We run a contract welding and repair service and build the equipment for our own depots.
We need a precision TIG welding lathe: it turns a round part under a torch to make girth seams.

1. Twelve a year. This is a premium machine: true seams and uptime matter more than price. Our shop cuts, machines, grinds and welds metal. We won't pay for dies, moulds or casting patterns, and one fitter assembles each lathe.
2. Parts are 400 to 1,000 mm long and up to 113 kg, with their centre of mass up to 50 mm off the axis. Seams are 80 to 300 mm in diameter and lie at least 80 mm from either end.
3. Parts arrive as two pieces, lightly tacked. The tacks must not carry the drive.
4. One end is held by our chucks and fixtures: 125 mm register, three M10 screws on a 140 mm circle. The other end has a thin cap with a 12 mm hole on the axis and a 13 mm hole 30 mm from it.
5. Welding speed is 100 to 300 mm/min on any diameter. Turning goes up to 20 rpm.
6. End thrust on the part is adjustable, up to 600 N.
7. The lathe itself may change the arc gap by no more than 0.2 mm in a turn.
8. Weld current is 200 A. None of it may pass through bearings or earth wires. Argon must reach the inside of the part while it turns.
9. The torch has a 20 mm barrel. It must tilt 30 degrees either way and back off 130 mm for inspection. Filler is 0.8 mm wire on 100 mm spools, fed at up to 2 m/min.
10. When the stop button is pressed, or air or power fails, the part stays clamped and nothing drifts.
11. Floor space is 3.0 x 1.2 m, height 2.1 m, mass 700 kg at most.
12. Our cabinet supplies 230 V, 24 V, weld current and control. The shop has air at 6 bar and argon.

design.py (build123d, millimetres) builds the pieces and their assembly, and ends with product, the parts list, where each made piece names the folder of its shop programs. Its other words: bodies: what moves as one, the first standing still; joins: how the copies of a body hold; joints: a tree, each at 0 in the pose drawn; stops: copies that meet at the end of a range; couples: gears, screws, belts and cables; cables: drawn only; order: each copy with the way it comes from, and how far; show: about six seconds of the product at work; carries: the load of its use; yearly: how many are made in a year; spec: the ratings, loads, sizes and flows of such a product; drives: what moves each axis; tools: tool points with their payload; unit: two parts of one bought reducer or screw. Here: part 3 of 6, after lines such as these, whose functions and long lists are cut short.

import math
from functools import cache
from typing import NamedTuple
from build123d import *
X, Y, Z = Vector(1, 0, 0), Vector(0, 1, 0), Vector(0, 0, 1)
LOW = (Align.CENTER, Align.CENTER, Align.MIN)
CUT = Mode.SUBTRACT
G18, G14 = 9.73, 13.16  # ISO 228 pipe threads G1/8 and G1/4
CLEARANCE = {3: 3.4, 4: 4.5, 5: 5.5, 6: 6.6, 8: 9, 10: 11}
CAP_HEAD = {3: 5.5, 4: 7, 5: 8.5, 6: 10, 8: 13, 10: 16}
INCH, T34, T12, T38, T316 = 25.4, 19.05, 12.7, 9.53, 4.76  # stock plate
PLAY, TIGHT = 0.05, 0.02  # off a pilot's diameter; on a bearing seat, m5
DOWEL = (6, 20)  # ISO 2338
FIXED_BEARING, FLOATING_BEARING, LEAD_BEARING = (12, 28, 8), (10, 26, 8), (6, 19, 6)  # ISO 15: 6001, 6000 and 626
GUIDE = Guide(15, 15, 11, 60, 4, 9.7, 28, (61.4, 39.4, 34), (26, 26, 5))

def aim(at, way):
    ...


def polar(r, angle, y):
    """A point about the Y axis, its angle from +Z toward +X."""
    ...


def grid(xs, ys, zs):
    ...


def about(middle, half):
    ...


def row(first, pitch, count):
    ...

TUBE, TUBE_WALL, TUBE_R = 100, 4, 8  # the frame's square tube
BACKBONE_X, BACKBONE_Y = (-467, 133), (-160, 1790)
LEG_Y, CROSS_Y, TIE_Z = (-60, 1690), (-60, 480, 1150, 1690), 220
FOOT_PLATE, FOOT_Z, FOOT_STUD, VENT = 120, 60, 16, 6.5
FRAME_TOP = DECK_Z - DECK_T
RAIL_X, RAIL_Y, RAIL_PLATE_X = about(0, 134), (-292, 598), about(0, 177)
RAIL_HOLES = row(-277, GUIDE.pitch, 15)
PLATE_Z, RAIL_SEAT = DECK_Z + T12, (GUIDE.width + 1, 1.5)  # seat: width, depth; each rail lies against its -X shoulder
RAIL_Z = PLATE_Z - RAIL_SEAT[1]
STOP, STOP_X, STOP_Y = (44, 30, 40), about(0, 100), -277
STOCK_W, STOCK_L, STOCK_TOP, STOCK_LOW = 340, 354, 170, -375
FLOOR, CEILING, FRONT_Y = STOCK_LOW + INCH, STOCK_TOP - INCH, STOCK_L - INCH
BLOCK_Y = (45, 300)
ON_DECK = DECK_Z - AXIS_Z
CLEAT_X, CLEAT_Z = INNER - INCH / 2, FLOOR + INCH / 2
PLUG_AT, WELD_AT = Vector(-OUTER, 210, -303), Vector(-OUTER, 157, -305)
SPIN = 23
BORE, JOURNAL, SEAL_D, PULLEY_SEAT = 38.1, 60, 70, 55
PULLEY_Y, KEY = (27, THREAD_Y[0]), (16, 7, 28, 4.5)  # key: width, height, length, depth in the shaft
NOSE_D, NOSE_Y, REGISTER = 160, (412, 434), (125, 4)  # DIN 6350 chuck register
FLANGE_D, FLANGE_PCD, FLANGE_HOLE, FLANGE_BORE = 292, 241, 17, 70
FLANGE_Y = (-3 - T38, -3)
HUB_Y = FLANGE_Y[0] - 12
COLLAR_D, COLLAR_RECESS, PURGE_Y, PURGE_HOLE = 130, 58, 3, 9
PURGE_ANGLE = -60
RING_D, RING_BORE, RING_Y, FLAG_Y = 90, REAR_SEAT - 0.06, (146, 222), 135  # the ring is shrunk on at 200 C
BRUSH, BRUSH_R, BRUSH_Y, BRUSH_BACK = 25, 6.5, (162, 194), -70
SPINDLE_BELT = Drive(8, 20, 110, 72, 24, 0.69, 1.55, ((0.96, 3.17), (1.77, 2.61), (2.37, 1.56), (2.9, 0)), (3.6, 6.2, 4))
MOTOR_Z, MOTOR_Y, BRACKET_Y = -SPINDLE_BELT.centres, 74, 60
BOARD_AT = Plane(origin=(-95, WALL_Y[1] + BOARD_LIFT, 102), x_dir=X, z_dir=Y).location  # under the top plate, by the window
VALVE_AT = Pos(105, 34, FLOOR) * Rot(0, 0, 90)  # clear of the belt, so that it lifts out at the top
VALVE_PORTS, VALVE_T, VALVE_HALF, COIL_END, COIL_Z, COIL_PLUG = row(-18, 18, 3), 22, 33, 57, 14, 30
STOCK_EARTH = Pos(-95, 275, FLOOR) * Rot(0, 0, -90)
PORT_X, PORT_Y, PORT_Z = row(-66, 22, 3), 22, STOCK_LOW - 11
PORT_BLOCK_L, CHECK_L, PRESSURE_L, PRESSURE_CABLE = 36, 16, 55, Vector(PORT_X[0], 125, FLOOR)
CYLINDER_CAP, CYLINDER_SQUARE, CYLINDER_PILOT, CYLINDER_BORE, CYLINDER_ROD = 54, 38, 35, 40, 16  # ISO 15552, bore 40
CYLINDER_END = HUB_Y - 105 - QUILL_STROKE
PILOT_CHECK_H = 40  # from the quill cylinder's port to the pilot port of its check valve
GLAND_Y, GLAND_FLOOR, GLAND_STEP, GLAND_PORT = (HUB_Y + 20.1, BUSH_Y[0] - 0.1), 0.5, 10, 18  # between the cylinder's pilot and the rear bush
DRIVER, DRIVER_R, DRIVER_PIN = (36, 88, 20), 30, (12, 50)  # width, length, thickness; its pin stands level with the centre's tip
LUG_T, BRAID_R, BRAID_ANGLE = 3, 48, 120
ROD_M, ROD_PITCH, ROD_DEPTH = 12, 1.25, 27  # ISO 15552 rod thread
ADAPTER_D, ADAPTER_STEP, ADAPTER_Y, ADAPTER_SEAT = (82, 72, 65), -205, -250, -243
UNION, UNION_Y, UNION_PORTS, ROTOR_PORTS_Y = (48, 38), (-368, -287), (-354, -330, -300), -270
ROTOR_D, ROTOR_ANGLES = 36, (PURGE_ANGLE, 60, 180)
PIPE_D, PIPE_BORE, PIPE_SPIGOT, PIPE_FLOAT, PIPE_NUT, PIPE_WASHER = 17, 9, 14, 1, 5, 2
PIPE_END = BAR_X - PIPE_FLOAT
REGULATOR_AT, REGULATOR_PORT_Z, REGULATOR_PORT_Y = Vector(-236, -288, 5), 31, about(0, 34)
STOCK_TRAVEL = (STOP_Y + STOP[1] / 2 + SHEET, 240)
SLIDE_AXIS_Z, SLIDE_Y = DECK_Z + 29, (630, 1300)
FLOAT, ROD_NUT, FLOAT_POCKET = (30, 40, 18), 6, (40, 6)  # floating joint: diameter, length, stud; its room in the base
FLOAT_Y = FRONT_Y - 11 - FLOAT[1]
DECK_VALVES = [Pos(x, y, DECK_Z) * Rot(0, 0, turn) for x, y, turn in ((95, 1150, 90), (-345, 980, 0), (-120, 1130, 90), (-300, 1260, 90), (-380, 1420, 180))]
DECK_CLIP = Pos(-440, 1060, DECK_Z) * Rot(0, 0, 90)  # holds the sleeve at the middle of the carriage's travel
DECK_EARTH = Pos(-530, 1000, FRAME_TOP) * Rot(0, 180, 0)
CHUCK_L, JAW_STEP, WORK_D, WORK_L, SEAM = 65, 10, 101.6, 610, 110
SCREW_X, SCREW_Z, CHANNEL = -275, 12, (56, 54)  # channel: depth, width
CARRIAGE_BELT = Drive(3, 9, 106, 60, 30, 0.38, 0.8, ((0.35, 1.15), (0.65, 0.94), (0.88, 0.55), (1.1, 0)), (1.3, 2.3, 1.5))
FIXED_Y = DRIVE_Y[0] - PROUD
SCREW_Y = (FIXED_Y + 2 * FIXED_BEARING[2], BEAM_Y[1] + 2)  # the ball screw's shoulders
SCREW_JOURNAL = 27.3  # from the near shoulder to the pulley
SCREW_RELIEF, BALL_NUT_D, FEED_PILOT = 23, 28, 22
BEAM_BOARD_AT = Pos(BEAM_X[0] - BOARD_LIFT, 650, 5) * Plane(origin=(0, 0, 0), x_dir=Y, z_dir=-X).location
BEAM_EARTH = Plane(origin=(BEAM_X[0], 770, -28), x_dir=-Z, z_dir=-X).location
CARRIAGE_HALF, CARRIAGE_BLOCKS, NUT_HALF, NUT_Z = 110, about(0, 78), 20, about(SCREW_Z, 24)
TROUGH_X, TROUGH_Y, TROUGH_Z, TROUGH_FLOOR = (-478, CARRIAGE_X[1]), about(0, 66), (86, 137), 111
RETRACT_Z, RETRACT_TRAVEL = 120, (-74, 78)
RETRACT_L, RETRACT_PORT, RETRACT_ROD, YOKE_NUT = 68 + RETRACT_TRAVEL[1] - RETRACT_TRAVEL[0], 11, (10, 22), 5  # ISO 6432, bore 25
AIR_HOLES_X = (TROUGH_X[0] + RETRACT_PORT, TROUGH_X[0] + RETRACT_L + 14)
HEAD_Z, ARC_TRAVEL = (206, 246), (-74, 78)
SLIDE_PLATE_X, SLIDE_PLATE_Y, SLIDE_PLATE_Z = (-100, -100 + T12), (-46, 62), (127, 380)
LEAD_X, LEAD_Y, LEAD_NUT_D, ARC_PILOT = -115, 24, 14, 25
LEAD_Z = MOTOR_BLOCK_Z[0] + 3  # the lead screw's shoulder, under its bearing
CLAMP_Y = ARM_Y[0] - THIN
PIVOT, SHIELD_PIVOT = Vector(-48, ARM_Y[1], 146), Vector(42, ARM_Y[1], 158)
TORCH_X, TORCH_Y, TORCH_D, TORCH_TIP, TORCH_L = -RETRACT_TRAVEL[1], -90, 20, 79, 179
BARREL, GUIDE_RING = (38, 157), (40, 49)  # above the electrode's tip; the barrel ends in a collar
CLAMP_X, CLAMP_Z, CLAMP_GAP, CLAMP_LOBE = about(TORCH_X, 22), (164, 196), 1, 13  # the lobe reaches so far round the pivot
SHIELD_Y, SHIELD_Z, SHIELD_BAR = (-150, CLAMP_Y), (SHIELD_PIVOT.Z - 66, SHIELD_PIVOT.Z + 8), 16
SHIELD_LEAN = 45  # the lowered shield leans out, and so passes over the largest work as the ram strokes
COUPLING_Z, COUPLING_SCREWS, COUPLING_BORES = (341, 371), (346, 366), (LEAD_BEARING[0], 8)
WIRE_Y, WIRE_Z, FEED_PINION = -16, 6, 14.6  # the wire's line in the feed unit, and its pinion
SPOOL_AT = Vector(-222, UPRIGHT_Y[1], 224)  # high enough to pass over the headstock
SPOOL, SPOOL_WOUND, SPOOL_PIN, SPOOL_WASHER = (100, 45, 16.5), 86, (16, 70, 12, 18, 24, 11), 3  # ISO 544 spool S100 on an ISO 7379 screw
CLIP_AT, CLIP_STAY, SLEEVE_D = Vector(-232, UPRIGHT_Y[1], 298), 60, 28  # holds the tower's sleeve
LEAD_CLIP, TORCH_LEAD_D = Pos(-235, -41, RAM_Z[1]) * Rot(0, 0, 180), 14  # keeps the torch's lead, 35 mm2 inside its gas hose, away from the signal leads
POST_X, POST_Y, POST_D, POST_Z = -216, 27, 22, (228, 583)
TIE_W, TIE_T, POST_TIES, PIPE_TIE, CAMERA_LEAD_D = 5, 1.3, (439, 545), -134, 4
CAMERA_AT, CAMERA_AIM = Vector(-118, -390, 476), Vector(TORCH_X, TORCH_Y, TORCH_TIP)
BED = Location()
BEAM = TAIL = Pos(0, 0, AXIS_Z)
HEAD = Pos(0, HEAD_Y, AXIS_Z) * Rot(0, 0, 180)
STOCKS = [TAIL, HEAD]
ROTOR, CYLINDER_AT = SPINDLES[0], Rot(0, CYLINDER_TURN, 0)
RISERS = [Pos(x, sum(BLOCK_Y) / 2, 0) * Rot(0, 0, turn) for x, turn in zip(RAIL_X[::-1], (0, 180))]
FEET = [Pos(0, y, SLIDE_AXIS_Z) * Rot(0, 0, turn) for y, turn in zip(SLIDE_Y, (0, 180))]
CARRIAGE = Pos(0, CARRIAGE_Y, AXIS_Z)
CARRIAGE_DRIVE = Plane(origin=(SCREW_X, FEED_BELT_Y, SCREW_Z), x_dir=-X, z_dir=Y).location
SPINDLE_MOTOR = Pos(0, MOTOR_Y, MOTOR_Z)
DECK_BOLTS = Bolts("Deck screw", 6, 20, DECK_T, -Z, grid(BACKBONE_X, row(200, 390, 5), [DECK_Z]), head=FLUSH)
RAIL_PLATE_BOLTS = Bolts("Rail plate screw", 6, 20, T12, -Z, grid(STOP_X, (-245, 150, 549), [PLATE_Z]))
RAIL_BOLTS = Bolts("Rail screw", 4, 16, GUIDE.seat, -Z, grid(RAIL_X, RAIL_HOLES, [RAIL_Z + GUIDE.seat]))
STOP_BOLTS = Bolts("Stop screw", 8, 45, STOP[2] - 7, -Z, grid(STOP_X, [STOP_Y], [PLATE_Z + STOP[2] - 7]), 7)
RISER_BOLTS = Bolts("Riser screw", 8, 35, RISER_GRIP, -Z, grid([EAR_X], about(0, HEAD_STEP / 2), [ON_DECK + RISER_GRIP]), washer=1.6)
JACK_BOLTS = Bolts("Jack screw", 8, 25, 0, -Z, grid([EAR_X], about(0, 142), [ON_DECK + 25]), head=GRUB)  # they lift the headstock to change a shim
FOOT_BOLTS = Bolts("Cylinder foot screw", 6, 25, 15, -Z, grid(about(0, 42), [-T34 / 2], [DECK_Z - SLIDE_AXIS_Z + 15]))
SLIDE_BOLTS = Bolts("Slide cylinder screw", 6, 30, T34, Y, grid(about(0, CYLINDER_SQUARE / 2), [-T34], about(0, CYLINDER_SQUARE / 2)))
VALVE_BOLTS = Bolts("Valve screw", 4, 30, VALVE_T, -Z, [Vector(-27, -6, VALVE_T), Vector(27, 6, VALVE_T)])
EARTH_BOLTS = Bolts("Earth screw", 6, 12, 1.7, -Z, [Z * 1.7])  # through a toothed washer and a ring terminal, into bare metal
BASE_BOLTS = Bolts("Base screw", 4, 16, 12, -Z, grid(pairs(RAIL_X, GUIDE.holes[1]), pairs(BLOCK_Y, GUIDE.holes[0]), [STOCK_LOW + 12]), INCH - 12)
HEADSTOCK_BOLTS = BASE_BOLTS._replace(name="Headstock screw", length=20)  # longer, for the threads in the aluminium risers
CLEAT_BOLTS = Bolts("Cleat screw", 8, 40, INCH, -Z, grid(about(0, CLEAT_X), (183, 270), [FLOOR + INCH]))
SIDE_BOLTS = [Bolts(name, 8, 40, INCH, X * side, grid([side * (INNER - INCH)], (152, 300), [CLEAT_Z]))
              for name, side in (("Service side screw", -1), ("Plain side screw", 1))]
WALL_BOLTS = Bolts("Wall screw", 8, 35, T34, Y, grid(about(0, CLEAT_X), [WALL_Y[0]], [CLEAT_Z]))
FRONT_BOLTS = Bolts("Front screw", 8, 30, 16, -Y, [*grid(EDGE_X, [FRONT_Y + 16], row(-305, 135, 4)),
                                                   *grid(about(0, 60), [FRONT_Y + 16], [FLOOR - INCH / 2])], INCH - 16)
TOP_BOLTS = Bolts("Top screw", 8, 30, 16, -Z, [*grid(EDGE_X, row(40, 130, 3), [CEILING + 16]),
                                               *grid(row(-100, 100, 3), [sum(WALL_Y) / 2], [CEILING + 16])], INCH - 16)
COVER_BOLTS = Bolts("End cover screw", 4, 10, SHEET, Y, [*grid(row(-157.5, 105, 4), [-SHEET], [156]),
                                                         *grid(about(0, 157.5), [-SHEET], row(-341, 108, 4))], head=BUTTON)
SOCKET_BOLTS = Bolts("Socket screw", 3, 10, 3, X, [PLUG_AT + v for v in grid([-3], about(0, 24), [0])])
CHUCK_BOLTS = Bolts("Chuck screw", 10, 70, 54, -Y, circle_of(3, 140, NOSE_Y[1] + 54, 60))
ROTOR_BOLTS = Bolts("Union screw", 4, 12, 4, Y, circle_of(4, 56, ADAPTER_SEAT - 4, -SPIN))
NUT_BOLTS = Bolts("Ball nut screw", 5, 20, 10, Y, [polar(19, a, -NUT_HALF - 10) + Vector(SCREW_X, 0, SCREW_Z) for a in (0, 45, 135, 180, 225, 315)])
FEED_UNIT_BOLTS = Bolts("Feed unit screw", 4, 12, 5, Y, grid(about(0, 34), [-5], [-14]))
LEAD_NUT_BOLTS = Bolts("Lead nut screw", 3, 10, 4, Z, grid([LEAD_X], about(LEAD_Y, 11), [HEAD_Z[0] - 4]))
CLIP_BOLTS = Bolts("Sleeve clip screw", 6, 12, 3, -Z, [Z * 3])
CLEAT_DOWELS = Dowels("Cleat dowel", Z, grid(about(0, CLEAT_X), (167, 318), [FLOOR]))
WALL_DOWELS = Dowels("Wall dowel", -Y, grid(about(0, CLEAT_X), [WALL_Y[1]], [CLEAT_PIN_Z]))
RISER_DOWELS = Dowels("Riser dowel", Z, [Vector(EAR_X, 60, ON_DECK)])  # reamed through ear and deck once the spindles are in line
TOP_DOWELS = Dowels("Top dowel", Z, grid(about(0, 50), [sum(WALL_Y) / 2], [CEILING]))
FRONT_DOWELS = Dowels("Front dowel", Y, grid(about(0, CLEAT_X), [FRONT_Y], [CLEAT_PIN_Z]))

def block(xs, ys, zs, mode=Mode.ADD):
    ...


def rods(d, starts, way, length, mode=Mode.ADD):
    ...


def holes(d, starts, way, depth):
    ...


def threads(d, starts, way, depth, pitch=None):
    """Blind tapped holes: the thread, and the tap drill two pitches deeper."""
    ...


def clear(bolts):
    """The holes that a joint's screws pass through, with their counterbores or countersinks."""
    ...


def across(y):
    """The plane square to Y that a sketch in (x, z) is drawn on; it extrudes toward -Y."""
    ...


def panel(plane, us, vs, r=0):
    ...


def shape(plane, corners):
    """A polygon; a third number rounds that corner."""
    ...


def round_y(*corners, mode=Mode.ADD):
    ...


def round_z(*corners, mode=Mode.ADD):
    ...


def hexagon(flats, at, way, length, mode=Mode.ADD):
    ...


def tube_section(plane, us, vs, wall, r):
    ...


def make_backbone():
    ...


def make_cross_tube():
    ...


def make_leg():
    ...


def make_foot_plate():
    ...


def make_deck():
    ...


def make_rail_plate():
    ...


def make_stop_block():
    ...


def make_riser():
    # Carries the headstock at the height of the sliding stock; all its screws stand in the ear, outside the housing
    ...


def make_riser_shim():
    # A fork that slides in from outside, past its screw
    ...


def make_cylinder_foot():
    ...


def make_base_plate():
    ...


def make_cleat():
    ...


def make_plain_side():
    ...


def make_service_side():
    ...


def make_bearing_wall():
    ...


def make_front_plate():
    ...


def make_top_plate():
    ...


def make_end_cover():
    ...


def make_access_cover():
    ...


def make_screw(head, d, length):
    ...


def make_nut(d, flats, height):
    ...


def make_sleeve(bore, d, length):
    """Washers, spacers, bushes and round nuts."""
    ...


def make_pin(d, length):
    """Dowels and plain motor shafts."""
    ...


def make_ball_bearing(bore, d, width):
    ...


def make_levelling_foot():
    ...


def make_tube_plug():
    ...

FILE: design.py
def make_standoff(length):
    with BuildPart() as part:
        hexagon(10, (0, 0, 0), Z, length)
        rods(6, [Z * 0], -Z, 10)
        holes(6, [Z * length], -Z, 12)
    return part.part


def make_screw_locknut():
    """Its collar bears on the inner ring alone."""
    with BuildPart() as part:
        hexagon(17, (0, 0, 3.5), Z, 4.5)
        rods(16.5, [Z * 0], Z, 3.5)
        holes(12, [Z * 0], Z, 8)
    return part.part


# ---------------------------------------------------------------- Bought: guides and drives
def rail_section(guide, x, play=0):
    w, n, h = guide.width / 2 + play, guide.waist / 2 + play, guide.height
    right = [(w, -play), (w, 0.45 * h), (n, 0.58 * h), (n, 0.68 * h), (w, 0.8 * h), (w, 0.95 * h + play), (w - 0.05 * h, h + play)]
    return shape(Plane.YZ.offset(x), right + [(-u, v) for u, v in right[::-1]])


def make_rail(guide, span, screws):
    seats = grid([s - span[0] for s in screws], [0], [guide.seat])
    with BuildPart() as part:
        extrude(rail_section(guide, 0), span[1] - span[0])
        holes(guide.screw + 0.5, seats, -Z, guide.seat)
        holes(CAP_HEAD[guide.screw] + 0.5, seats, Z, guide.height)
    return part.part


def carriage_holes(guide):
    return grid(about(0, guide.holes[0] / 2), about(0, guide.holes[1] / 2), [guide.top])


def make_guide_carriage(guide):
    length, steel, width = guide.block
    with BuildPart() as part:
        block(about(0, steel / 2), about(0, width / 2), (4.3, guide.top))
        block(about(0, length / 2), about(0, width / 2 - 0.5), (4.3, guide.top - 1))
        extrude(rail_section(guide, -length / 2, 0.15), length, mode=CUT)
        holes(guide.screw, carriage_holes(guide), -Z, guide.holes[2])
    return part.part


def make_belt(drive):
    r1, r2, c, a = drive.radius(drive.large), drive.radius(drive.small), drive.centres, drive.lean
    run, wrap = c * math.cos(a), r2 * (math.pi - 2 * a)

    def point(s, h):
        """So far along the loop from the top of the large pulley, and so far outside the pitch line."""
        if s < run:
            return (r1 + h) * math.sin(a) + s * math.cos(a), (r1 + h) * math.cos(a) - s * math.sin(a)
        if s < run + wrap:
            t = math.pi / 2 - a - (s - run) / r2
            return c + (r2 + h) * math.cos(t), (r2 + h) * math.sin(t)
        if s < 2 * run + wrap:
            x, y = point(2 * run + wrap - s - 1e-9, h)
            return x, -y
        t = a - math.pi / 2 - (s - 2 * run - wrap) / r1
        return (r1 + h) * math.cos(t), (r1 + h) * math.sin(t)

    tooth = [(-u, depth) for u, depth in drive.tooth[::-1]] + list(drive.tooth)
    inside = [point((k + 0.5) * drive.pitch + u, -drive.land - depth) for k in range(drive.teeth) for u, depth in tooth]
    (x1, y1), (x2, y2), low = point(0, drive.back), point(run, drive.back), -drive.width / 2
    with BuildPart() as part:
        with BuildLine(Plane.XY.offset(low)) as back:
            Line((x1, y1), (x2, y2))
            ThreePointArc((x2, y2), (c + r2 + drive.back, 0), (x2, -y2))
            Line((x2, -y2), (x1, -y1))
            ThreePointArc((x1, -y1), (-r1 - drive.back, 0), (x1, y1))
        extrude(Face(back.wire(), [Wire.make_polygon([(x, y, low) for x, y in inside])]), drive.width, dir=Z)
    return part.part


def toothed_wheel(drive, teeth, width, first):
    r, (depth, mouth, bottom) = drive.radius(teeth) - drive.land - 0.02, drive.groove
    with BuildPart() as part:
        with BuildSketch():
            Circle(r)
            with PolarLocations(r, teeth, first):
                Polygon((-depth, -bottom / 2), (-depth / 2, -mouth * 0.46), (0.3, -mouth / 2), (0.3, mouth / 2), (-depth / 2, mouth * 0.46), (-depth, bottom / 2), align=None, mode=CUT)
        extrude(amount=width / 2, both=True)
    return part.part


KEY_TURN = 180 + SPIN  # of the spindle's keyway, from the line of centres


def make_spindle_pulley():
    width = PULLEY_Y[1] - PULLEY_Y[0]
    with BuildPart() as part:
        add(toothed_wheel(SPINDLE_BELT, SPINDLE_BELT.large, width, SPINDLE_BELT.phases[0] - KEY_TURN))
        Hole(PULLEY_SEAT / 2)
        block((0, PULLEY_SEAT / 2 - KEY[3] + KEY[1] + 0.2), about(0, KEY[0] / 2), about(0, width), CUT)
    return part.part


def make_motor_pulley():
    half = (PULLEY_Y[1] - PULLEY_Y[0]) / 2
    with BuildPart() as part:
        add(toothed_wheel(SPINDLE_BELT, SPINDLE_BELT.small, 2 * half - 6, SPINDLE_BELT.phases[1] - 180))
        rods(66, grid([0], [0], (-half, half - 3)), Z, 3)
        Hole(10)
        block((0, 12.8), about(0, 3), about(0, half), CUT)
    return part.part


SMALL_HUB = -10.1  # the set screw of a 3 mm pitch pulley, from the middle of its teeth


def make_small_pulley(teeth, bore, hub, first):
    d = 2 * CARRIAGE_BELT.radius(teeth) + 3.5
    with BuildPart() as part:
        add(toothed_wheel(CARRIAGE_BELT, teeth, 10.3, first))
        rods(d, grid([0], [0], (-6.35, 5.15)), Z, 1.2)
        rods(hub, [(0, 0, -6.35)], -Z, 7.5)
        Hole(bore / 2)
        holes(4, [(0, 0, SMALL_HUB)], X, hub)
    return part.part


def servo_case(gearbox, frame, pilot, shaft, bolts):
    """A planetary gearbox (diameter, length) with its servo (width, length) and encoder; the face is y = 0."""
    (d, neck), (width, length) = gearbox, frame
    with BuildPart() as part:
        round_y((0, -3), (pilot, -3, 0.5), (pilot, 0), (d, 0, 0.5), (d, neck, 1), (0, neck))
        extrude(panel(across(neck + length), about(0, width / 2), about(0, width / 2), width / 8), length)
        round_y((0, neck + length), (width - 4, neck + length), (width - 4, neck + length + 25, 2), (0, neck + length + 25))
        block(about(0, 9), (neck + length - 30, neck + length + 18), (0, width / 2 + 8))
        holes(shaft + 0.1, [Y * -3], Y, 30)
        holes(bolts.d, [s + Y * bolts.grip for s in bolts.seats], Y, 2 * bolts.d)
    return part.part


def make_spindle_motor_shaft():
    shoulder, end = PULLEY_Y[1] - MOTOR_Y, PULLEY_Y[0] - MOTOR_Y + 1
    with BuildPart() as part:
        round_y((0, end), (19.98, end, 0.5), (19.98, shoulder), (25, shoulder), (25, 26.9), (0, 26.9))
        block(about(0, 2.99), (end + 2, shoulder - 2), (0, 12.5))  # key 6 x 6
        holes(6, [Y * end], Y, 16)
    return part.part


def make_ball_screw():
    """16 x 5, with the usual ends for a fixed pair and a floating bearing."""
    near, far = SCREW_Y
    with BuildPart() as part:
        round_y((0, near - 48), (10, near - 48, 0.5), (10, near - SCREW_JOURNAL), (12, near - SCREW_JOURNAL, 0.5), (12, near), (16, near, 0.5), (16, far, 0.5), (10, far),
                (10, far + 8), (9.6, far + 8), (9.6, far + 9.1), (10, far + 9.1), (10, far + 11), (0, far + 11))
    return part.part


def make_ball_nut():
    with BuildPart() as part:
        round_y((16, -10), (48, -10), (48, 0), (BALL_NUT_D - TIGHT, 0), (BALL_NUT_D - TIGHT, 40, 0.5), (16, 40))
        block(about(0, 20), (-10, 40), about(0, 24), Mode.INTERSECT)
        holes(5.5, [s - Vector(SCREW_X, -NUT_HALF, SCREW_Z) for s in NUT_BOLTS.seats], Y, 10)
    return part.part


def make_lead_screw():
    low, end = SLIDE_PLATE_Z[0] - LEAD_Z, LEAD_BEARING[0]
    with BuildPart() as part:
        round_z((0, low), (10, low, 1), (10, 0), (end + 0.005, 0), (end + 0.005, 7), (end, 7), (end, 29, 0.5), (0, 29))
    return part.part


def make_lead_nut():
    with BuildPart() as part:
        round_z((10, -4), (29, -4), (29, 0), (LEAD_NUT_D - 0.03, 0), (LEAD_NUT_D - 0.03, 20, 0.5), (10, 20))
        holes(3.4, [s - Vector(LEAD_X, LEAD_Y, HEAD_Z[0]) for s in LEAD_NUT_BOLTS.seats], Z, 4)
    return part.part


def make_coupling():
    (low, high), (screw, motor), middle = COUPLING_Z, COUPLING_BORES, sum(COUPLING_Z) / 2
    with BuildPart() as part:
        round_z((screw, low), (19, low, 0.5), (19, high, 0.5), (motor, high), (motor, middle), (screw, middle))
        holes(4, grid([0], [0], COUPLING_SCREWS), -X, 10)
    return part.part


def make_arc_motor():
    with BuildPart() as part:
        round_z((8.1, -3), (ARC_PILOT - PLAY, -3), (ARC_PILOT - PLAY, 0), (57, 0, 0.5), (57, 28), (55, 28), (55, 31), (57, 31), (57, 84, 3), (0, 84), (0, 20), (8.1, 20))
        holes(4, grid(about(0, 14), about(0, 14), [0]), Z, 8)
        rods(9, [(0, 27, 72)], Y, 8)
    return part.part


def make_feed_unit():
    """Four geared rolls on a plate, the motor behind it."""
    with BuildPart() as part:
        extrude(panel(across(0), about(0, 42), (-20, 26), 10), 5)
        rods(40, [(0, 0, 0)], Y, 62)
        rods(19, grid(about(0, 17), [-5], about(WIRE_Z, 10)), -Y, 17)
        rods(7, grid(about(0, 17), [-22], about(WIRE_Z, 10)), -Y, 4)
        for x in about(0, 36):
            block(about(x, 5), (WIRE_Y - 5, -5), about(WIRE_Z, 6))
        holes(3, [(-42, WIRE_Y, WIRE_Z)], X, 84)
        holes(8.1, [(0, -5, -4)], Y, 30)
        clear(FEED_UNIT_BOLTS)
    return part.part


def make_feed_pinion():
    with BuildPart() as part:
        round_y((0, -12), (FEED_PINION, -12), (FEED_PINION, -5.2), (8, -5.2), (8, 24.9), (0, 24.9))
    return part.part


def make_wire_spool():
    d, width, bore = SPOOL
    with BuildPart() as part:
        round_z((bore, 0), (d, 0), (d, 3), (SPOOL_WOUND, 3), (SPOOL_WOUND, width - 3), (d, width - 3), (d, width), (bore, width))
    return part.part


# ---------------------------------------------------------------- Bought: air
def make_fitting(thread, tube, reach, longer=0):
    """A straight push-in fitting; its thread points to -Z. A non-return valve makes it longer."""
    d, length = max(tube + 5, thread + 3), 2 * tube + 6 + longer
    with BuildPart() as part:
        round_z((0, -reach), (thread, -reach), (thread, 0), (d - 0.5, 0), (d - 0.5, length - 3, 0.5), (tube + 2, length - 3), (tube + 2, length - 1.5),
                (tube + 4, length - 1.5), (tube + 4, length), (0, length))
        hexagon(d, (0, 0, 0), Z, length / 3)
        holes(tube, [(0, 0, length)], -Z, length - 4)
        holes(min(tube - 1.5, thread - 2.5), [(0, 0, -reach)], Z, reach + 4)
    return part.part


def make_gland_fitting():
    """Round, and driven by the hexagon inside it."""
    with BuildPart() as part:
        round_z((2.5, -4), (5, -4), (5, 0), (8, 0), (8, 14, 0.5), (4, 14), (4, 3), (2.5, 3))
    return part.part


def make_pressure_switch():
    with BuildPart() as part:
        round_z((4, -6), (G18, -6), (G18, 0), (18, 0), (18, PRESSURE_L - 12, 1), (11, PRESSURE_L - 12), (11, PRESSURE_L, 1), (0, PRESSURE_L), (0, 4), (4, 4))
        hexagon(18, Z * 0, Z, 9)
        holes(4, [Z * 0], Z, 4)
    return part.part


def make_floating_joint():
    """Its stud points to -Z; it lets the rod stand 0.75 mm and 5 degrees out of line."""
    d, length, stud = FLOAT
    with BuildPart() as part:
        round_z((0, -stud), (ROD_M, -stud, 0.8), (ROD_M, 0), (d, 0, 1), (d, 24, 2), (16, 24), (16, length), (0, length))
        hexagon(17, Z * 30, Z, length - 30)
        holes(ROD_M, [Z * length], -Z, 15)
    return part.part


def elbow_mouth(tube):
    return Vector(2 * tube + 7, 0, 2 * tube + 2)


def make_elbow(thread, tube, reach):
    """A push-in elbow; its thread points to -Z and its mouth to +X."""
    d, mouth = tube + 5, elbow_mouth(tube)
    with BuildPart() as part:
        round_z((0, -reach), (thread, -reach), (thread, 0), (d, 0), (d, mouth.Z + d / 2 + 1, 1), (0, mouth.Z + d / 2 + 1))
        hexagon(max(d + 1, thread + 3), (0, 0, 0), Z, 4)
        rods(d - 1, [Z * mouth.Z], X, mouth.X)
        holes(tube, [mouth], -X, mouth.X - d / 2)
        holes(tube - 2, [mouth], -X, mouth.X)
        holes(min(tube - 1.5, thread - 2.5), [Z * -reach], Z, reach + mouth.Z + 1)
    return part.part


def make_branch_tee(thread, tube, reach):
    """As the elbow, with a second mouth toward -X."""
    d, mouth = tube + 5, elbow_mouth(tube)
    with BuildPart() as part:
        round_z((0, -reach), (thread, -reach), (thread, 0), (d, 0), (d, mouth.Z + d / 2 + 1, 1), (0, mouth.Z + d / 2 + 1))
        hexagon(max(d + 1, thread + 3), (0, 0, 0), Z, 4)
        rods(d - 1, [mouth], -X, 2 * mouth.X)
        holes(tube, [mouth], -X, mouth.X - d / 2)
        holes(tube, [(-mouth.X, 0, mouth.Z)], X, mouth.X - d / 2)
        holes(tube - 2, [mouth], -X, 2 * mouth.X)
        holes(min(tube - 1.5, thread - 2.5), [Z * -reach], Z, reach + mouth.Z + tube / 2)  # ends above the cross bore
    return part.part


def make_pilot_check():
    """An elbow with the check valve on top of it, and the pilot port at its end."""
    with BuildPart() as part:
        add(make_elbow(G14, 4, 8))
        rods(16, [Z * 15], Z, PILOT_CHECK_H - 15)
        threads(5, [Z * PILOT_CHECK_H], -Z, 5)
    return part.part


def make_tee(tube):
    with BuildPart() as part:
        rods(tube + 3, [Z * -22], Z, 44)
        rods(tube + 6, [Z * -22, Z * 7], Z, 15)
        rods(11, [Z * 0], X, 18)
        holes(tube, [Z * -22], Z, 44)
        holes(6, [Z * 0], X, 18)
    return part.part


def make_line_coupler():
    with BuildPart() as part:
        round_z((6, 0), (13, 0, 1), (13, 14), (15, 14), (15, 52, 1), (6, 52))
        hexagon(15, Z * 14, Z, 8)
        holes(6, [Z * 0], Z, 52)
    return part.part


def make_valve(coils=(1,), ports=VALVE_PORTS):
    """Sits on z = 0, with push-in ports on top, the supply in the middle, and its coils along X. Its exhausts are built in."""
    with BuildPart() as part:
        block(about(0, VALVE_HALF), about(0, 11), (0, VALVE_T))
        for side in coils:
            block((side * VALVE_HALF, side * COIL_END), about(0, 10), (1, VALVE_T + 6))
            rods(8, [(side * COIL_END, 0, COIL_Z)], X * side, 7)  # M8 x 1 socket
        rods(11, grid(ports, [0], [VALVE_T]), Z, 10)
        holes(6, grid(ports, [0], [VALVE_T + 10]), -Z, 16)
        clear(VALVE_BOLTS)
    return part.part


def make_manifold():
    with BuildPart() as part:
        add(make_valve(coils=()))
        holes(6, [(VALVE_HALF, 0, COIL_Z)], -X, VALVE_HALF - VALVE_PORTS[0] + 3)
    return part.part


def cylinder_cap(y, length):
    square = about(0, CYLINDER_CAP / 2)
    extrude(panel(across(y + length), square, square, 6), length)


def cap_threads(y):
    return grid(about(0, CYLINDER_SQUARE / 2), [y], about(0, CYLINDER_SQUARE / 2))


def make_quill_cylinder():
    """Its front face is y = 0, the rod points to +Y, the ports to +Z."""
    length, cap = HUB_Y - CYLINDER_END, 33
    with BuildPart() as part:
        cylinder_cap(-cap, cap)
        cylinder_cap(-length, cap)
        for turn, y in ((t, y) for t in (90, 180, 270) for y in (-11, 11 - length)):  # the caps are waisted between their screw bosses
            with Locations(Rot(0, turn, 0) * Pos(0, y, CYLINDER_CAP / 2)):
                Box(24, 22, 10, mode=CUT)
        rods(44, [Y * -length], Y, length)
        rods(6, cap_threads(-length), Y, length)
        rods(CYLINDER_PILOT - PLAY, [Y * (-length - 4)], Y, length + 24)
        holes(CYLINDER_BORE, [Y * -cap], -Y, length - 2 * cap)
        holes(CYLINDER_ROD + 0.1, [Y * 20], -Y, cap + 20)
        holes(6, cap_threads(0), -Y, 16)
        holes(6, cap_threads(-length), Y, 16)
        holes(G14, grid([0], (-cap / 2, cap / 2 - length), [CYLINDER_CAP / 2]), -Z, 9)  # ISO 15552 ports
        holes(4, grid([0], (-cap / 2, cap / 2 - length), [CYLINDER_CAP / 2]), -Z, 14)
        holes(4, grid([0], [cap / 2 - length - 2], [14]), Y, length - cap + 4)
    return part.part


def make_piston_rod(length, piston, bore=CYLINDER_BORE, d=CYLINDER_ROD, thread=(12, 24)):
    """The rod's thread starts at y = 0 and points to +Y."""
    shoulder = [(d, 0), (thread[0], 0)] if d > thread[0] else []
    with BuildPart() as part:
        round_y((0, -length - piston), (bore - 0.1, -length - piston), (bore - 0.1, -length), (d, -length), *shoulder, (thread[0], thread[1], 0.8), (0, thread[1]))
    return part.part


SLIDE_PISTON = (45, 85)  # its length, and where its stroke ends behind the front face
SLIDE_PORTS = (-70, SLIDE_Y[0] - SLIDE_Y[1] + 16, -25)  # front, rear and the rod lock's
SLIDE_THREADS = (G14, G14, G18)  # ISO 15552 ports, and the lock's
ENCODER_PLUG = Vector(CYLINDER_CAP / 2 + 7, -14, 28)  # where its cable leaves


def make_slide_cylinder():
    """With a rod lock at its front, y = 0; the rod points to +Y."""
    length, stroke = SLIDE_Y[1] - SLIDE_Y[0], STOCK_TRAVEL[1] - STOCK_TRAVEL[0]
    with BuildPart() as part:
        cylinder_cap(-SLIDE_PISTON[1], SLIDE_PISTON[1])
        cylinder_cap(-length, 33)
        extrude(panel(across(0), about(0, 25.5), about(0, 25.5), 5), length)
        for turn in row(0, 90, 4):  # the sensor slots
            with Locations(*[Rot(0, turn, 0) * Pos(x, (33 - length - SLIDE_PISTON[1]) / 2, 25.5) for x in about(0, 8)]):
                Box(5, length - 33 - SLIDE_PISTON[1], 6, mode=CUT)
        rods(CYLINDER_PILOT, [Y * (-length - 4)], Y, length + 18)
        holes(CYLINDER_BORE, [Y * -SLIDE_PISTON[1]], -Y, stroke + SLIDE_PISTON[0])
        holes(CYLINDER_ROD + 0.1, [Y * 14], -Y, SLIDE_PISTON[1] + 14)
        holes(6, cap_threads(0), -Y, 16)
        holes(6, cap_threads(-length), Y, 16)
        for d, y in zip(SLIDE_THREADS, SLIDE_PORTS):
            holes(d, [(-CYLINDER_CAP / 2, y, 0)], X, 9)
    return part.part


def make_slide_encoder():
    """The reading head that comes on the cylinder's front cap, with its plug."""
    with BuildPart() as part:
        extrude(panel(Plane.YZ.offset(CYLINDER_CAP / 2), about(ENCODER_PLUG.Y, 12), about(0, 16), 4), 14)
        rods(11, [ENCODER_PLUG], -Z, 14)
    return part.part


def make_retract_cylinder():
    """The shoulder of its nose is y = 0; one port points down at the front, one lies in the rear end."""
    length = RETRACT_L
    with BuildPart() as part:
        round_y((10.1, 22), (22, 22, 1), (22, 0), (30, 0), (30, -22), (26.5, -22), (26.5, 22 - length), (30, 22 - length), (30, -length, 1), (6, -length),
                (6, 22 - length), (25, 22 - length), (25, -22), (10.1, -22))
        holes(G18, [(0, -RETRACT_PORT, -15)], Z, 8)
        holes(G18, [Y * -length], Y, 8)
    return part.part


def make_union_body():
    with BuildPart() as part:
        block(about(0, UNION[0] / 2), UNION_Y, about(0, UNION[1] / 2))
        chamfer(part.edges().filter_by(Axis.Y), 6)
        extrude(tube_section(across(UNION_PORTS[1] + 12), about(0, UNION[0] / 2 + 4), about(0, UNION[1] / 2 + 4), 4.4, 13), 0.6, mode=CUT)  # the seam of its two halves
        holes(20.1, [Y * UNION_Y[0]], Y, UNION_Y[1] - UNION_Y[0])
        holes(27, [Y * (y - 4) for y in UNION_PORTS], Y, 8)  # ring chambers
        for y, d in zip(UNION_PORTS, (G18, G14, G18)):
            holes(d, [(-UNION[0] / 2, y, 0)], X, 12)
    return part.part


def make_union_rotor():
    near, far = UNION_Y[0] - 0.1, UNION_Y[1] + 0.1
    with BuildPart() as part:
        round_y((0, near - 4), (26, near - 4, 1), (26, near), (20, near), (20, far), (ROTOR_D, far, 2), (ROTOR_D, ADAPTER_SEAT - 4),
                (ADAPTER_D[2] - PLAY, ADAPTER_SEAT - 4), (ADAPTER_D[2] - PLAY, ADAPTER_SEAT, 0.5), (0, ADAPTER_SEAT))
        clear(ROTOR_BOLTS)
        for angle, y in zip(ROTOR_ANGLES, (UNION_PORTS[1], UNION_PORTS[0], UNION_PORTS[2])):
            out = polar(1, angle, 0)
            holes(4, [polar(5.5, angle, y - 2)], Y, ROTOR_PORTS_Y - y + 4)
            holes(3, [polar(5.5, angle, y), polar(5.5, angle, ROTOR_PORTS_Y)], out, ROTOR_D / 2)
            holes(5, [polar(ROTOR_D / 2, angle, ROTOR_PORTS_Y)], -out, 6)
    return part.part


def make_regulator():
    """Stands on its bracket at z = 0, knob down; the air passes along Y."""
    with BuildPart() as part:
        round_z((0, -54), (37, -54), (40, -24), (41, -24), (41, -21), (33, -21), (33, -14), (42, -14), (42, 0), (47, 0), (47, 49, 1), (40, 49), (36, 63, 1), (0, 63))
        block(about(0, 15), REGULATOR_PORT_Y, about(REGULATOR_PORT_Z, 15))
        for y in REGULATOR_PORT_Y:
            block(about(0, 19), (y, y - math.copysign(3, y)), about(REGULATOR_PORT_Z, 18))
        with Locations((0, 0, 51)), PolarLocations(20, 32):
            Cylinder(1.3, 13, align=LOW, mode=CUT)
        with Locations((0, 0, -55)), PolarLocations(20.5, 8):
            Box(5, 6, 27, align=LOW, mode=CUT)
        rods(17, [(-25, 0, REGULATOR_PORT_Z)], X, 50)
        hexagon(6, (-25, 0, REGULATOR_PORT_Z), X, 4, CUT)  # the spare gauge port's plug
        holes(G18, [(25, 0, REGULATOR_PORT_Z)], -X, 9)
        holes(6, [(0, REGULATOR_PORT_Y[0], REGULATOR_PORT_Z)], Y, 2 * REGULATOR_PORT_Y[1])
        for y in REGULATOR_PORT_Y:
            holes(G14, [(0, y, REGULATOR_PORT_Z)], Y * -math.copysign(1, y), 10)
    return part.part


def make_panel_nut():
    with BuildPart() as part:
        add(make_sleeve(42, 49, 10))
        with PolarLocations(25, 24):
            Cylinder(1.6, 8, align=LOW, mode=CUT)
    return part.part


def make_gauge():
    with BuildPart() as part:
        round_z((0, -8), (G18, -8), (G18, 0), (13, 0), (13, 5), (53, 5, 2), (53, 23), (55, 23), (55, 29, 1), (48, 29), (48, 27), (0, 27))
    return part.part


# ---------------------------------------------------------------- Bought: electrics, torch and work holding
def make_sensor(d, length):
    """An inductive switch; its face is z = 0."""
    with BuildPart() as part:
        round_z((0, 0), (d, 0, 0.5), (d, length - 5), (d - 3, length - 5), (d - 3, length), (0, length))
    return part.part


def make_coil_plug():
    with BuildPart() as part:
        round_z((8, 0), (11, 0, 0.5), (11, 9), (10, 9), (10, COIL_PLUG - 8), (6, COIL_PLUG), (0, COIL_PLUG), (0, 8), (8, 8))
    return part.part


def make_ring_terminal():
    """Lies on z = 0; the wire leaves along +X."""
    with BuildPart() as part:
        rods(12, [Z * 0], Z, 1)
        block((0, 15), about(0, 2.4), (0, 1))
        rods(6.7, [(13, 0, 3.5)], X, 13.5)
        holes(6.4, [Z * 0], Z, 1)
    return part.part


BRAID_END = Vector(38, 0, 7)  # where the braid leaves its lug


def make_braid_lug():
    with BuildPart() as part:
        rods(20, [Z * 0], Z, LUG_T)
        block((0, 20), about(0, 6), (0, LUG_T))
        rods(13.8, [BRAID_END], -X, 24)
        holes(8.4, [Z * 0], Z, LUG_T)
    return part.part


def clip_loop(d):
    """The middle of what a P-clip holds, from its screw."""
    return Vector(0, d / 2 + 12, d / 2 + 1.5)


def make_clip(d):
    loop = clip_loop(d)
    with BuildPart() as part:
        block(about(0, 7.5), (-9, loop.Y), (0, CLIP_BOLTS.grip))
        rods(2 * loop.Z, [loop - X * 7.5], X, 15)
        holes(d, [loop - X * 7.5], X, 15)
        clear(CLIP_BOLTS)
    return part.part


def make_cable_tie(d, beside=0):
    """Drawn tight round a rod, and round a lead on its +Y side; its head lies at -X."""
    with BuildPart() as part:
        for grow, mode in ((TIE_T, Mode.ADD), (0, CUT)):
            with BuildSketch(Plane.XY.offset(-TIE_W / 2)) as loop:
                Circle(d / 2 + grow)
                if beside:
                    r, far = (d / 2 + grow, beside / 2 + grow), (d + beside) / 2
                    sine = (r[0] - r[1]) / far
                    with Locations((0, far)):
                        Circle(r[1])
                    Polygon(*[(side * r[k] * math.sqrt(1 - sine ** 2), k * far + r[k] * sine) for side, k in ((1, 0), (1, 1), (-1, 1), (-1, 0))], align=None)
            extrude(loop.sketch, TIE_W, mode=mode)
        block((-d / 2 - 6, -d / 2 - 0.3), about(0, 3.5), about(0, 4))
    return part.part


def make_brush():
    with BuildPart() as part:
        extrude(panel(Plane.YZ.offset(BRUSH_BACK), about(0, BRUSH / 2 - 0.1), about(0, BRUSH / 2 - 0.1), BRUSH_R), 30)
        holes(RING_D, [Y * -BRUSH], Y, 2 * BRUSH)
    return part.part


def make_multipin_socket():
    with BuildPart() as part:
        extrude(panel(Plane.YZ, about(0, 29), about(0, 12), 3), -3)
        extrude(panel(Plane.YZ, about(0, 18), about(0, 9), 3), -14)
        rods(19, [X * 0], X, 12)
        clear(SOCKET_BOLTS.moved(Pos(-PLUG_AT)))
    return part.part


def make_multipin_plug():
    with BuildPart() as part:
        extrude(panel(Plane.YZ.offset(-6), about(0, 20), about(0, 11), 3), -40)
        extrude(panel(Plane.YZ.offset(-6), about(0, 18), about(0, 9), 3), -8, mode=CUT)
        rods(15, [X * -46], -X, 14)
    return part.part


def make_weld_socket():
    with BuildPart() as part:
        round_z((0, -INCH - 8), (14, -INCH - 8), (14, -INCH), (24, -INCH), (24, 0), (33, 0), (33, 20, 2), (13, 20), (13, -4), (0, -4))
    return part.part


ANGLED_TAIL = Vector(100, 0, 42)  # where the cable leaves the angled plug


def make_angled_weld_plug():
    with BuildPart() as part:
        round_z((0, -3), (13, -3, 1), (13, 20), (28, 20, 1), (28, ANGLED_TAIL.Z + 15, 3), (0, ANGLED_TAIL.Z + 15))
        rods(25, [Z * ANGLED_TAIL.Z], X, ANGLED_TAIL.X - 28)
        rods(17, [Z * ANGLED_TAIL.Z], X, ANGLED_TAIL.X)
    return part.part


TORCH_SPIGOT, TORCH_LEAD_WAY = Z * (TORCH_L - 8), Vector(-0.6, -0.8, 0)


def make_torch():
    """A straight machine torch; the tip of its electrode is z = 0."""
    low, high = BARREL
    with BuildPart() as part:
        round_z((0, 0), (2.4, 4), (2.4, 10), (11, 10), (17, 25), (17, low), (TORCH_D, low), (TORCH_D, high), (24, high), (24, high + 6, 2),
                (18, high + 6), (18, TORCH_L, 2), (0, TORCH_L))
        rods(TORCH_LEAD_D + 1, [TORCH_SPIGOT], TORCH_LEAD_WAY, 18)
    return part.part


GUIDE_BACK, GUIDE_TIP = Vector(-30, 0, 21), Vector(-6, 0, 3)  # of the wire guide's tube, from the electrode


def make_wire_guide():
    way, (low, high) = (GUIDE_TIP - GUIDE_BACK).normalized(), GUIDE_RING
    with BuildPart() as part:
        rods(25, [Z * low], Z, high - low)
        extrude(shape(across(4), [(-24, 12), (-17, 12), (-11, low), (-11, high), (-15, high), (-24, 22)]), 8)
        rods(6, [GUIDE_BACK], way, 19)
        rods(3.5, [GUIDE_BACK], way, (GUIDE_TIP - GUIDE_BACK).length)
        holes(1.5, [GUIDE_BACK], way, 35)
        holes(TORCH_D, [Z * low], Z, high - low)
        block((0, 14), about(0, 0.5), GUIDE_RING, CUT)
    return part.part


def make_shield_glass():
    with BuildPart() as part:
        block((0, 3), (SHIELD_Y[0] + 3, SHIELD_Y[1] - 3), (SHIELD_Z[0] + 3, SHIELD_Z[1] - 17))
    return part.part


def make_camera():
    """A ball head with its lever, and a boom that holds the camera 37 degrees off the torch's axis, aimed at the arc."""
    root, head = Vector(24, -10, 24), CAMERA_AT - Vector(POST_X, POST_Y, POST_Z[1])
    boom, sight = (head - root).normalized(), (CAMERA_AIM - CAMERA_AT).normalized()
    with BuildPart() as part:
        round_z((0, -12), (8, -12), (8, 0), (15, 0), (15, 17), (0, 17))
        with Locations((5, -3, 23)):
            disc = Cylinder(26, 14)
        fillet(part.edges().filter_by(GeomType.CIRCLE).group_by(SortBy.RADIUS)[-1], disc.cylinder_height / 3)
        rods(4, [(-9, 6, 26)], Vector(-0.25, 0.17, 1), 30)
        rods(8, [(-15, 10, 50)], Vector(-0.25, 0.17, 1), 18)
        rods(24, [root], boom, 260)
        rods(7, [root], boom, (head - root).length)
        rods(12, [head - sight * 10], sight, 22)
    return part.part


def make_chuck():
    """Its back is y = 0; the outside jaws are shut on the work, which bears on their lowest step."""
    grip = WORK_D / 2
    with BuildPart() as part:
        round_y((REGISTER[0], 0), (NOSE_D, 0, 1), (NOSE_D, CHUCK_L, 2), (42, CHUCK_L), (42, REGISTER[1] + 1), (REGISTER[0], REGISTER[1] + 1))
        for turn in row(0, 120, 3):
            for reach, height in ((68, JAW_STEP), (40, 21), (20, 32)):
                with Locations(Rot(0, turn, 0) * Pos(0, CHUCK_L + height / 2 - 5, grip + 39 - reach / 2)):
                    Box(20, height + 10, reach)
            holes(16, [polar(NOSE_D / 2, turn + 30, CHUCK_L / 2)], -polar(1, turn + 30, 0), 10)  # the key's pinions
        holes(WORK_D, [Y * (CHUCK_L + JAW_STEP)], Y, 40)
        seats = [s - Y * NOSE_Y[1] for s in CHUCK_BOLTS.seats]
        holes(CLEARANCE[10], seats, -Y, CHUCK_BOLTS.grip)
        holes(17, seats, Y, CHUCK_L - CHUCK_BOLTS.grip)
    return part.part


def make_workpiece():
    """A tube with an end cap that is tacked on, to be welded."""
    seam = WORK_L - SEAM
    with BuildPart() as part:
        round_y((WORK_D - 4, 0), (WORK_D, 0), (WORK_D, seam - 1), (WORK_D - 2, seam), (WORK_D, seam + 1), (WORK_D, WORK_L, 12), (12, WORK_L),
                (12, WORK_L - 2), (WORK_D - 4, WORK_L - 2, 11.5))
        holes(DRIVER_PIN[0] + 1, [polar(DRIVER_R, -2 * SPIN, WORK_L)], -Y, 2)  # for the driver's pin; it also vents the purge gas
    return part.part


# ---------------------------------------------------------------- Places of the bought pieces
def lay(at, along, up):
    return Plane(origin=at, x_dir=along, z_dir=up).location


def copies(piece, *frames):
    return [frame * piece for frame in frames]


def within(frames, *places):
    return [frame * place for frame in frames for place in places]


def screws(bolts, *frames):
    return copies(make_screw(bolts.head, bolts.d, bolts.length), *within(frames, *[aim(s, -bolts.way) for s in bolts.seats]))


def pins(dowels, *frames):
    return copies(make_pin(*DOWEL), *within(frames, *[aim(p - dowels.way * DOWEL[1] / 2, dowels.way) for p in dowels.places]))


BOARDS = [*within(STOCKS, BOARD_AT), BEAM * BEAM_BOARD_AT]
VALVES = [TAIL * VALVE_AT, *DECK_VALVES]
COILS = [VALVES[k] * aim((side * COIL_END, 0, COIL_Z), X * side) for k, side in ((0, 1), (1, 1), (1, -1), (2, 1), (3, 1), (5, 1))]
EARTHS = [*within(STOCKS, STOCK_EARTH), DECK_EARTH, BEAM * BEAM_EARTH]
MOTORS = within(STOCKS, SPINDLE_MOTOR)
LEGS = [Pos(v) for v in grid(BACKBONE_X, LEG_Y, [0])]
CYLINDER = ROTOR * CYLINDER_AT * Pos(0, HUB_Y, 0)
SLIDE_CYLINDER = Pos(0, SLIDE_Y[0], SLIDE_AXIS_Z) * Rot(0, 0, 180)
REGULATOR = TAIL * Pos(REGULATOR_AT)
SCREW_AXIS = BEAM * Pos(SCREW_X, 0, SCREW_Z)
LEAD_AXIS = CARRIAGE * Pos(LEAD_X, LEAD_Y, 0)
TORCH = CARRIAGE * Pos(TORCH_X, TORCH_Y, TORCH_TIP)
SCREW_PULLEY = BEAM * CARRIAGE_DRIVE * Rot(0, 0, -90)
MOTOR_PULLEY = BEAM * CARRIAGE_DRIVE * Pos(CARRIAGE_BELT.centres, 0, 0) * Rot(0, 0, -90) * Rot(180, 0, 0)
CLAMP_FACES = [Vector(p.X, CLAMP_Y, p.Z) for p in (PIVOT, SHIELD_PIVOT)]
SHIELD = CARRIAGE * Pos(SHIELD_PIVOT) * Rot(0, -SHIELD_LEAN, 0) * Pos(-SHIELD_PIVOT)
TILT_KNOB = CARRIAGE * aim((PIVOT.X, TORCH_Y + CLAMP_GAP / 2, PIVOT.Z), -Y)
HEAD_RISERS = within([HEAD], *RISERS)
# Air fittings
FOOT_ELBOWS = [TAIL * lay((x, 0, PORT_Z), polar(1, lean, 0), -Y) for x, lean in zip(PORT_X, (-10, 12, 8))]
PORT_FITTINGS = [TAIL * aim((x, PORT_Y, STOCK_LOW), Z) for x in PORT_X]
PRESSURE_SWITCH = TAIL * lay((PORT_X[0], PORT_BLOCK_L, PORT_Z), X, Y)
UNION_FITTINGS = [TAIL * aim((-UNION[0] / 2, y, 0), -X) for y in UNION_PORTS[::2]]
ROTOR_FITTINGS = [ROTOR * aim(polar(ROTOR_D / 2, a, ROTOR_PORTS_Y), polar(1, a, 0)) for a in ROTOR_ANGLES]
CYLINDER_ELBOWS = [CYLINDER * lay((0, y, CYLINDER_CAP / 2), way, Z) for y, way in ((-16.5, -Y), (CYLINDER_END - HUB_Y + 16.5, -X))]
PILOT_TEES = [at * Pos(0, 0, PILOT_CHECK_H) * Rot(0, 0, -90) for at in CYLINDER_ELBOWS]  # the first one's mouths lie across the cylinder, the second's along it
PURGE_FITTING = ROTOR * aim(polar(FLANGE_PCD / 2, PURGE_ANGLE, FLANGE_Y[0]), -Y)

PURGE_ELBOW = ROTOR * lay(polar(FLANGE_PCD / 2, PURGE_ANGLE, FLANGE_Y[1]), -polar(1, PURGE_ANGLE, 0), Y)
GLAND_FITTING = ROTOR * aim(polar(GLAND_PORT, PURGE_ANGLE, PURGE_Y), polar(1, PURGE_ANGLE, 0))
REGULATOR_FITTINGS = [REGULATOR * aim((0, y, REGULATOR_PORT_Z), Y * y) for y in REGULATOR_PORT_Y]
GAS_FITTING = TAIL * aim((PIPE_END - PIPE_WASHER, UNION_PORTS[1], 0), -X)
SLIDE_FITTINGS = [SLIDE_CYLINDER * lay((-CYLINDER_CAP / 2, y, 0), way, -X) for y, way in zip(SLIDE_PORTS, (-Y, Z, Z))]
RETRACT_FITTING = CARRIAGE * aim((AIR_HOLES_X[0], 0, RETRACT_Z - 15), -Z)
RETRACT_ELBOW = CARRIAGE * lay((TROUGH_X[0] + RETRACT_L, 0, RETRACT_Z), -Z, X)
TEE = TAIL * lay((-258, -182, -36), Vector(-1, 0.4, 0.62), Vector(0.5, -0.3, 1))
COUPLER = TAIL * aim((-340, -146, -112), Vector(-0.6, 1, -0.7))
CLIPS = [CARRIAGE * lay(CLIP_AT + Y * CLIP_STAY, X, Y), DECK_CLIP, CARRIAGE * LEAD_CLIP]
SPOOL_AXIS = CARRIAGE * aim(SPOOL_AT, Y)
ANGLED_PLUG = HEAD * lay(WELD_AT, -Y, -X)
CAMERA = CARRIAGE * Pos(POST_X, POST_Y, POST_Z[1])

if __name__ == "__main__":
    fixed_inner, fixed_outer = make_ball_bearing(*FIXED_BEARING)
    floating_inner, floating_outer = make_ball_bearing(*FLOATING_BEARING)
    lead_inner, lead_outer = make_ball_bearing(*LEAD_BEARING)
    fixed_at = [SCREW_AXIS * aim(Y * y, Y) for y in row(FIXED_Y, FIXED_BEARING[2], 2)]
    guide_carriage = make_guide_carriage(GUIDE)
    assembly = Compound(children=[
        *copies(make_backbone(), *[Pos(x, 0, FRAME_TOP) for x in BACKBONE_X]),  # Backbone
        *copies(make_cross_tube(), *[lay((BACKBONE_X[0] + TUBE / 2, y, z), Z, X) for ys, z in ((CROSS_Y, FRAME_TOP - TUBE / 2), (LEG_Y, TIE_Z)) for y in ys]),  # Cross tube
        *copies(make_leg(), *within(LEGS, Pos(0, 0, FOOT_Z + T34) * Rot(0, 0, -90))),  # Leg
        *copies(make_foot_plate(), *within(LEGS, Pos(0, 0, FOOT_Z))),  # Foot plate
        *copies(make_levelling_foot(), *LEGS),  # Levelling foot
        *copies(make_nut(FOOT_STUD, 24, 14.8), *within(LEGS, Pos(0, 0, FOOT_Z - 14.8))),  # Foot nut
        *copies(make_tube_plug(), *[lay((x, y, FRAME_TOP - TUBE / 2), X, Y * y) for y in BACKBONE_Y for x in BACKBONE_X]),  # Tube plug
        BED * make_deck(),  # Deck-1
        *screws(DECK_BOLTS, BED),  # Deck screw
        BED * make_rail_plate(),  # Rail plate-1
        *screws(RAIL_PLATE_BOLTS, BED),  # Rail plate screw
        *copies(make_rail(GUIDE, RAIL_Y, RAIL_HOLES), *[lay((x, RAIL_Y[0], RAIL_Z), Y, Z) for x in RAIL_X]),  # Stock rail
        *screws(RAIL_BOLTS, BED),  # Rail screw
        *copies(guide_carriage, *[lay(v, Y, Z) for v in grid(RAIL_X, BLOCK_Y, [RAIL_Z])]),  # Stock carriage
        *copies(make_stop_block(), *[Pos(x, STOP_Y, PLATE_Z) for x in STOP_X]),  # Stop block
        *screws(STOP_BOLTS, BED),  # Stop screw
        *copies(make_riser(), *HEAD_RISERS),  # Riser
        *copies(make_riser_shim(), *within(HEAD_RISERS, *[Pos(0, s.Y, ON_DECK) for s in RISER_BOLTS.seats])),  # Riser shim
        *copies(make_sleeve(8.4, 16, RISER_BOLTS.washer), *within(HEAD_RISERS, *[aim(s, -Z) for s in RISER_BOLTS.seats])),  # Riser washer
        *screws(JACK_BOLTS, *HEAD_RISERS),  # Jack screw
        *pins(RISER_DOWELS, *HEAD_RISERS),  # Riser dowel
        *screws(RISER_BOLTS, *HEAD_RISERS),  # Riser screw
        SLIDE_CYLINDER * make_slide_cylinder(),  # Slide cylinder-1
        SLIDE_CYLINDER * make_slide_encoder(),  # Slide encoder-1
        Pos(0, FRONT_Y, SLIDE_AXIS_Z) * Rot(0, 0, 180) * make_piston_rod(SLIDE_Y[0] + SLIDE_PISTON[1] - STOCK_TRAVEL[0] - FRONT_Y, SLIDE_PISTON[0]),  # Slide rod-1
        lay((0, FLOAT_Y, SLIDE_AXIS_Z), X, Y) * make_floating_joint(),  # Floating joint-1
        lay((0, FLOAT_Y + FLOAT[1], SLIDE_AXIS_Z), X, Y) * make_nut(ROD_M, 18, ROD_NUT),  # Rod nut-1
        *copies(make_cylinder_foot(), *FEET),  # Cylinder foot
        *screws(SLIDE_BOLTS, *FEET),  # Slide cylinder screw
        *screws(FOOT_BOLTS, *FEET),  # Cylinder foot screw
        *copies(make_elbow(G14, 6, 8), *SLIDE_FITTINGS[:2]),  # Slide elbow
        *copies(make_elbow(G18, 6, 6), SLIDE_FITTINGS[2], RETRACT_ELBOW),  # Line elbow
        VALVES[0] * make_valve(),  # Clamp valve-1
        VALVES[1] * make_valve(coils=(1, -1)),  # Slide valve-1
        VALVES[2] * make_valve(),  # Retract valve-1
        VALVES[3] * make_valve(ports=VALVE_PORTS[:2]),  # Lock valve-1
        VALVES[4] * make_manifold(),  # Air manifold-1
        VALVES[5] * make_valve(ports=VALVE_PORTS[:2]),  # Dump valve-1
        *screws(VALVE_BOLTS, *VALVES),  # Valve screw
        *copies(make_coil_plug(), *COILS),  # Coil plug
        *copies(make_ring_terminal(), *EARTHS),  # Earth terminal
        *copies(make_sleeve(6.4, 11, 0.7), *within(EARTHS, Pos(0, 0, 1))),  # Earth washer
        *screws(EARTH_BOLTS, *EARTHS),  # Earth screw

        *copies(make_base_plate(), *STOCKS),  # Base plate
        *screws(BASE_BOLTS, TAIL),  # Base screw
        *screws(HEADSTOCK_BOLTS, HEAD),  # Headstock screw
        *copies(make_cleat(), *within(STOCKS, *[Pos(x, 0, 0) for x in about(0, CLEAT_X)])),  # Cleat
        *screws(CLEAT_BOLTS, *STOCKS),  # Cleat screw
        *pins(CLEAT_DOWELS, *STOCKS),  # Cleat dowel
        *copies(make_service_side(), *STOCKS),  # Service side
        *screws(SIDE_BOLTS[0], *STOCKS),  # Service side screw
        *copies(make_plain_side(), *STOCKS),  # Plain side
        *screws(SIDE_BOLTS[1], *STOCKS),  # Plain side screw
        *copies(make_bearing_wall(), *STOCKS),  # Bearing wall
        *pins(WALL_DOWELS, *STOCKS),  # Wall dowel
        *pins(TOP_DOWELS, *STOCKS),  # Top dowel
        *pins(FRONT_DOWELS, *STOCKS),  # Front dowel
        *screws(WALL_BOLTS, *STOCKS),  # Wall screw
        *copies(make_front_plate(), *STOCKS),  # Front plate
        *screws(FRONT_BOLTS, *STOCKS),  # Front screw
        *copies(make_top_plate(), *STOCKS),  # Top plate
        *screws(TOP_BOLTS, *STOCKS),  # Top screw
        *copies(make_end_cover(), *STOCKS),  # End cover
        *screws(COVER_BOLTS, *STOCKS),  # End cover screw
        *copies(make_access_cover(), *STOCKS),  # Access cover
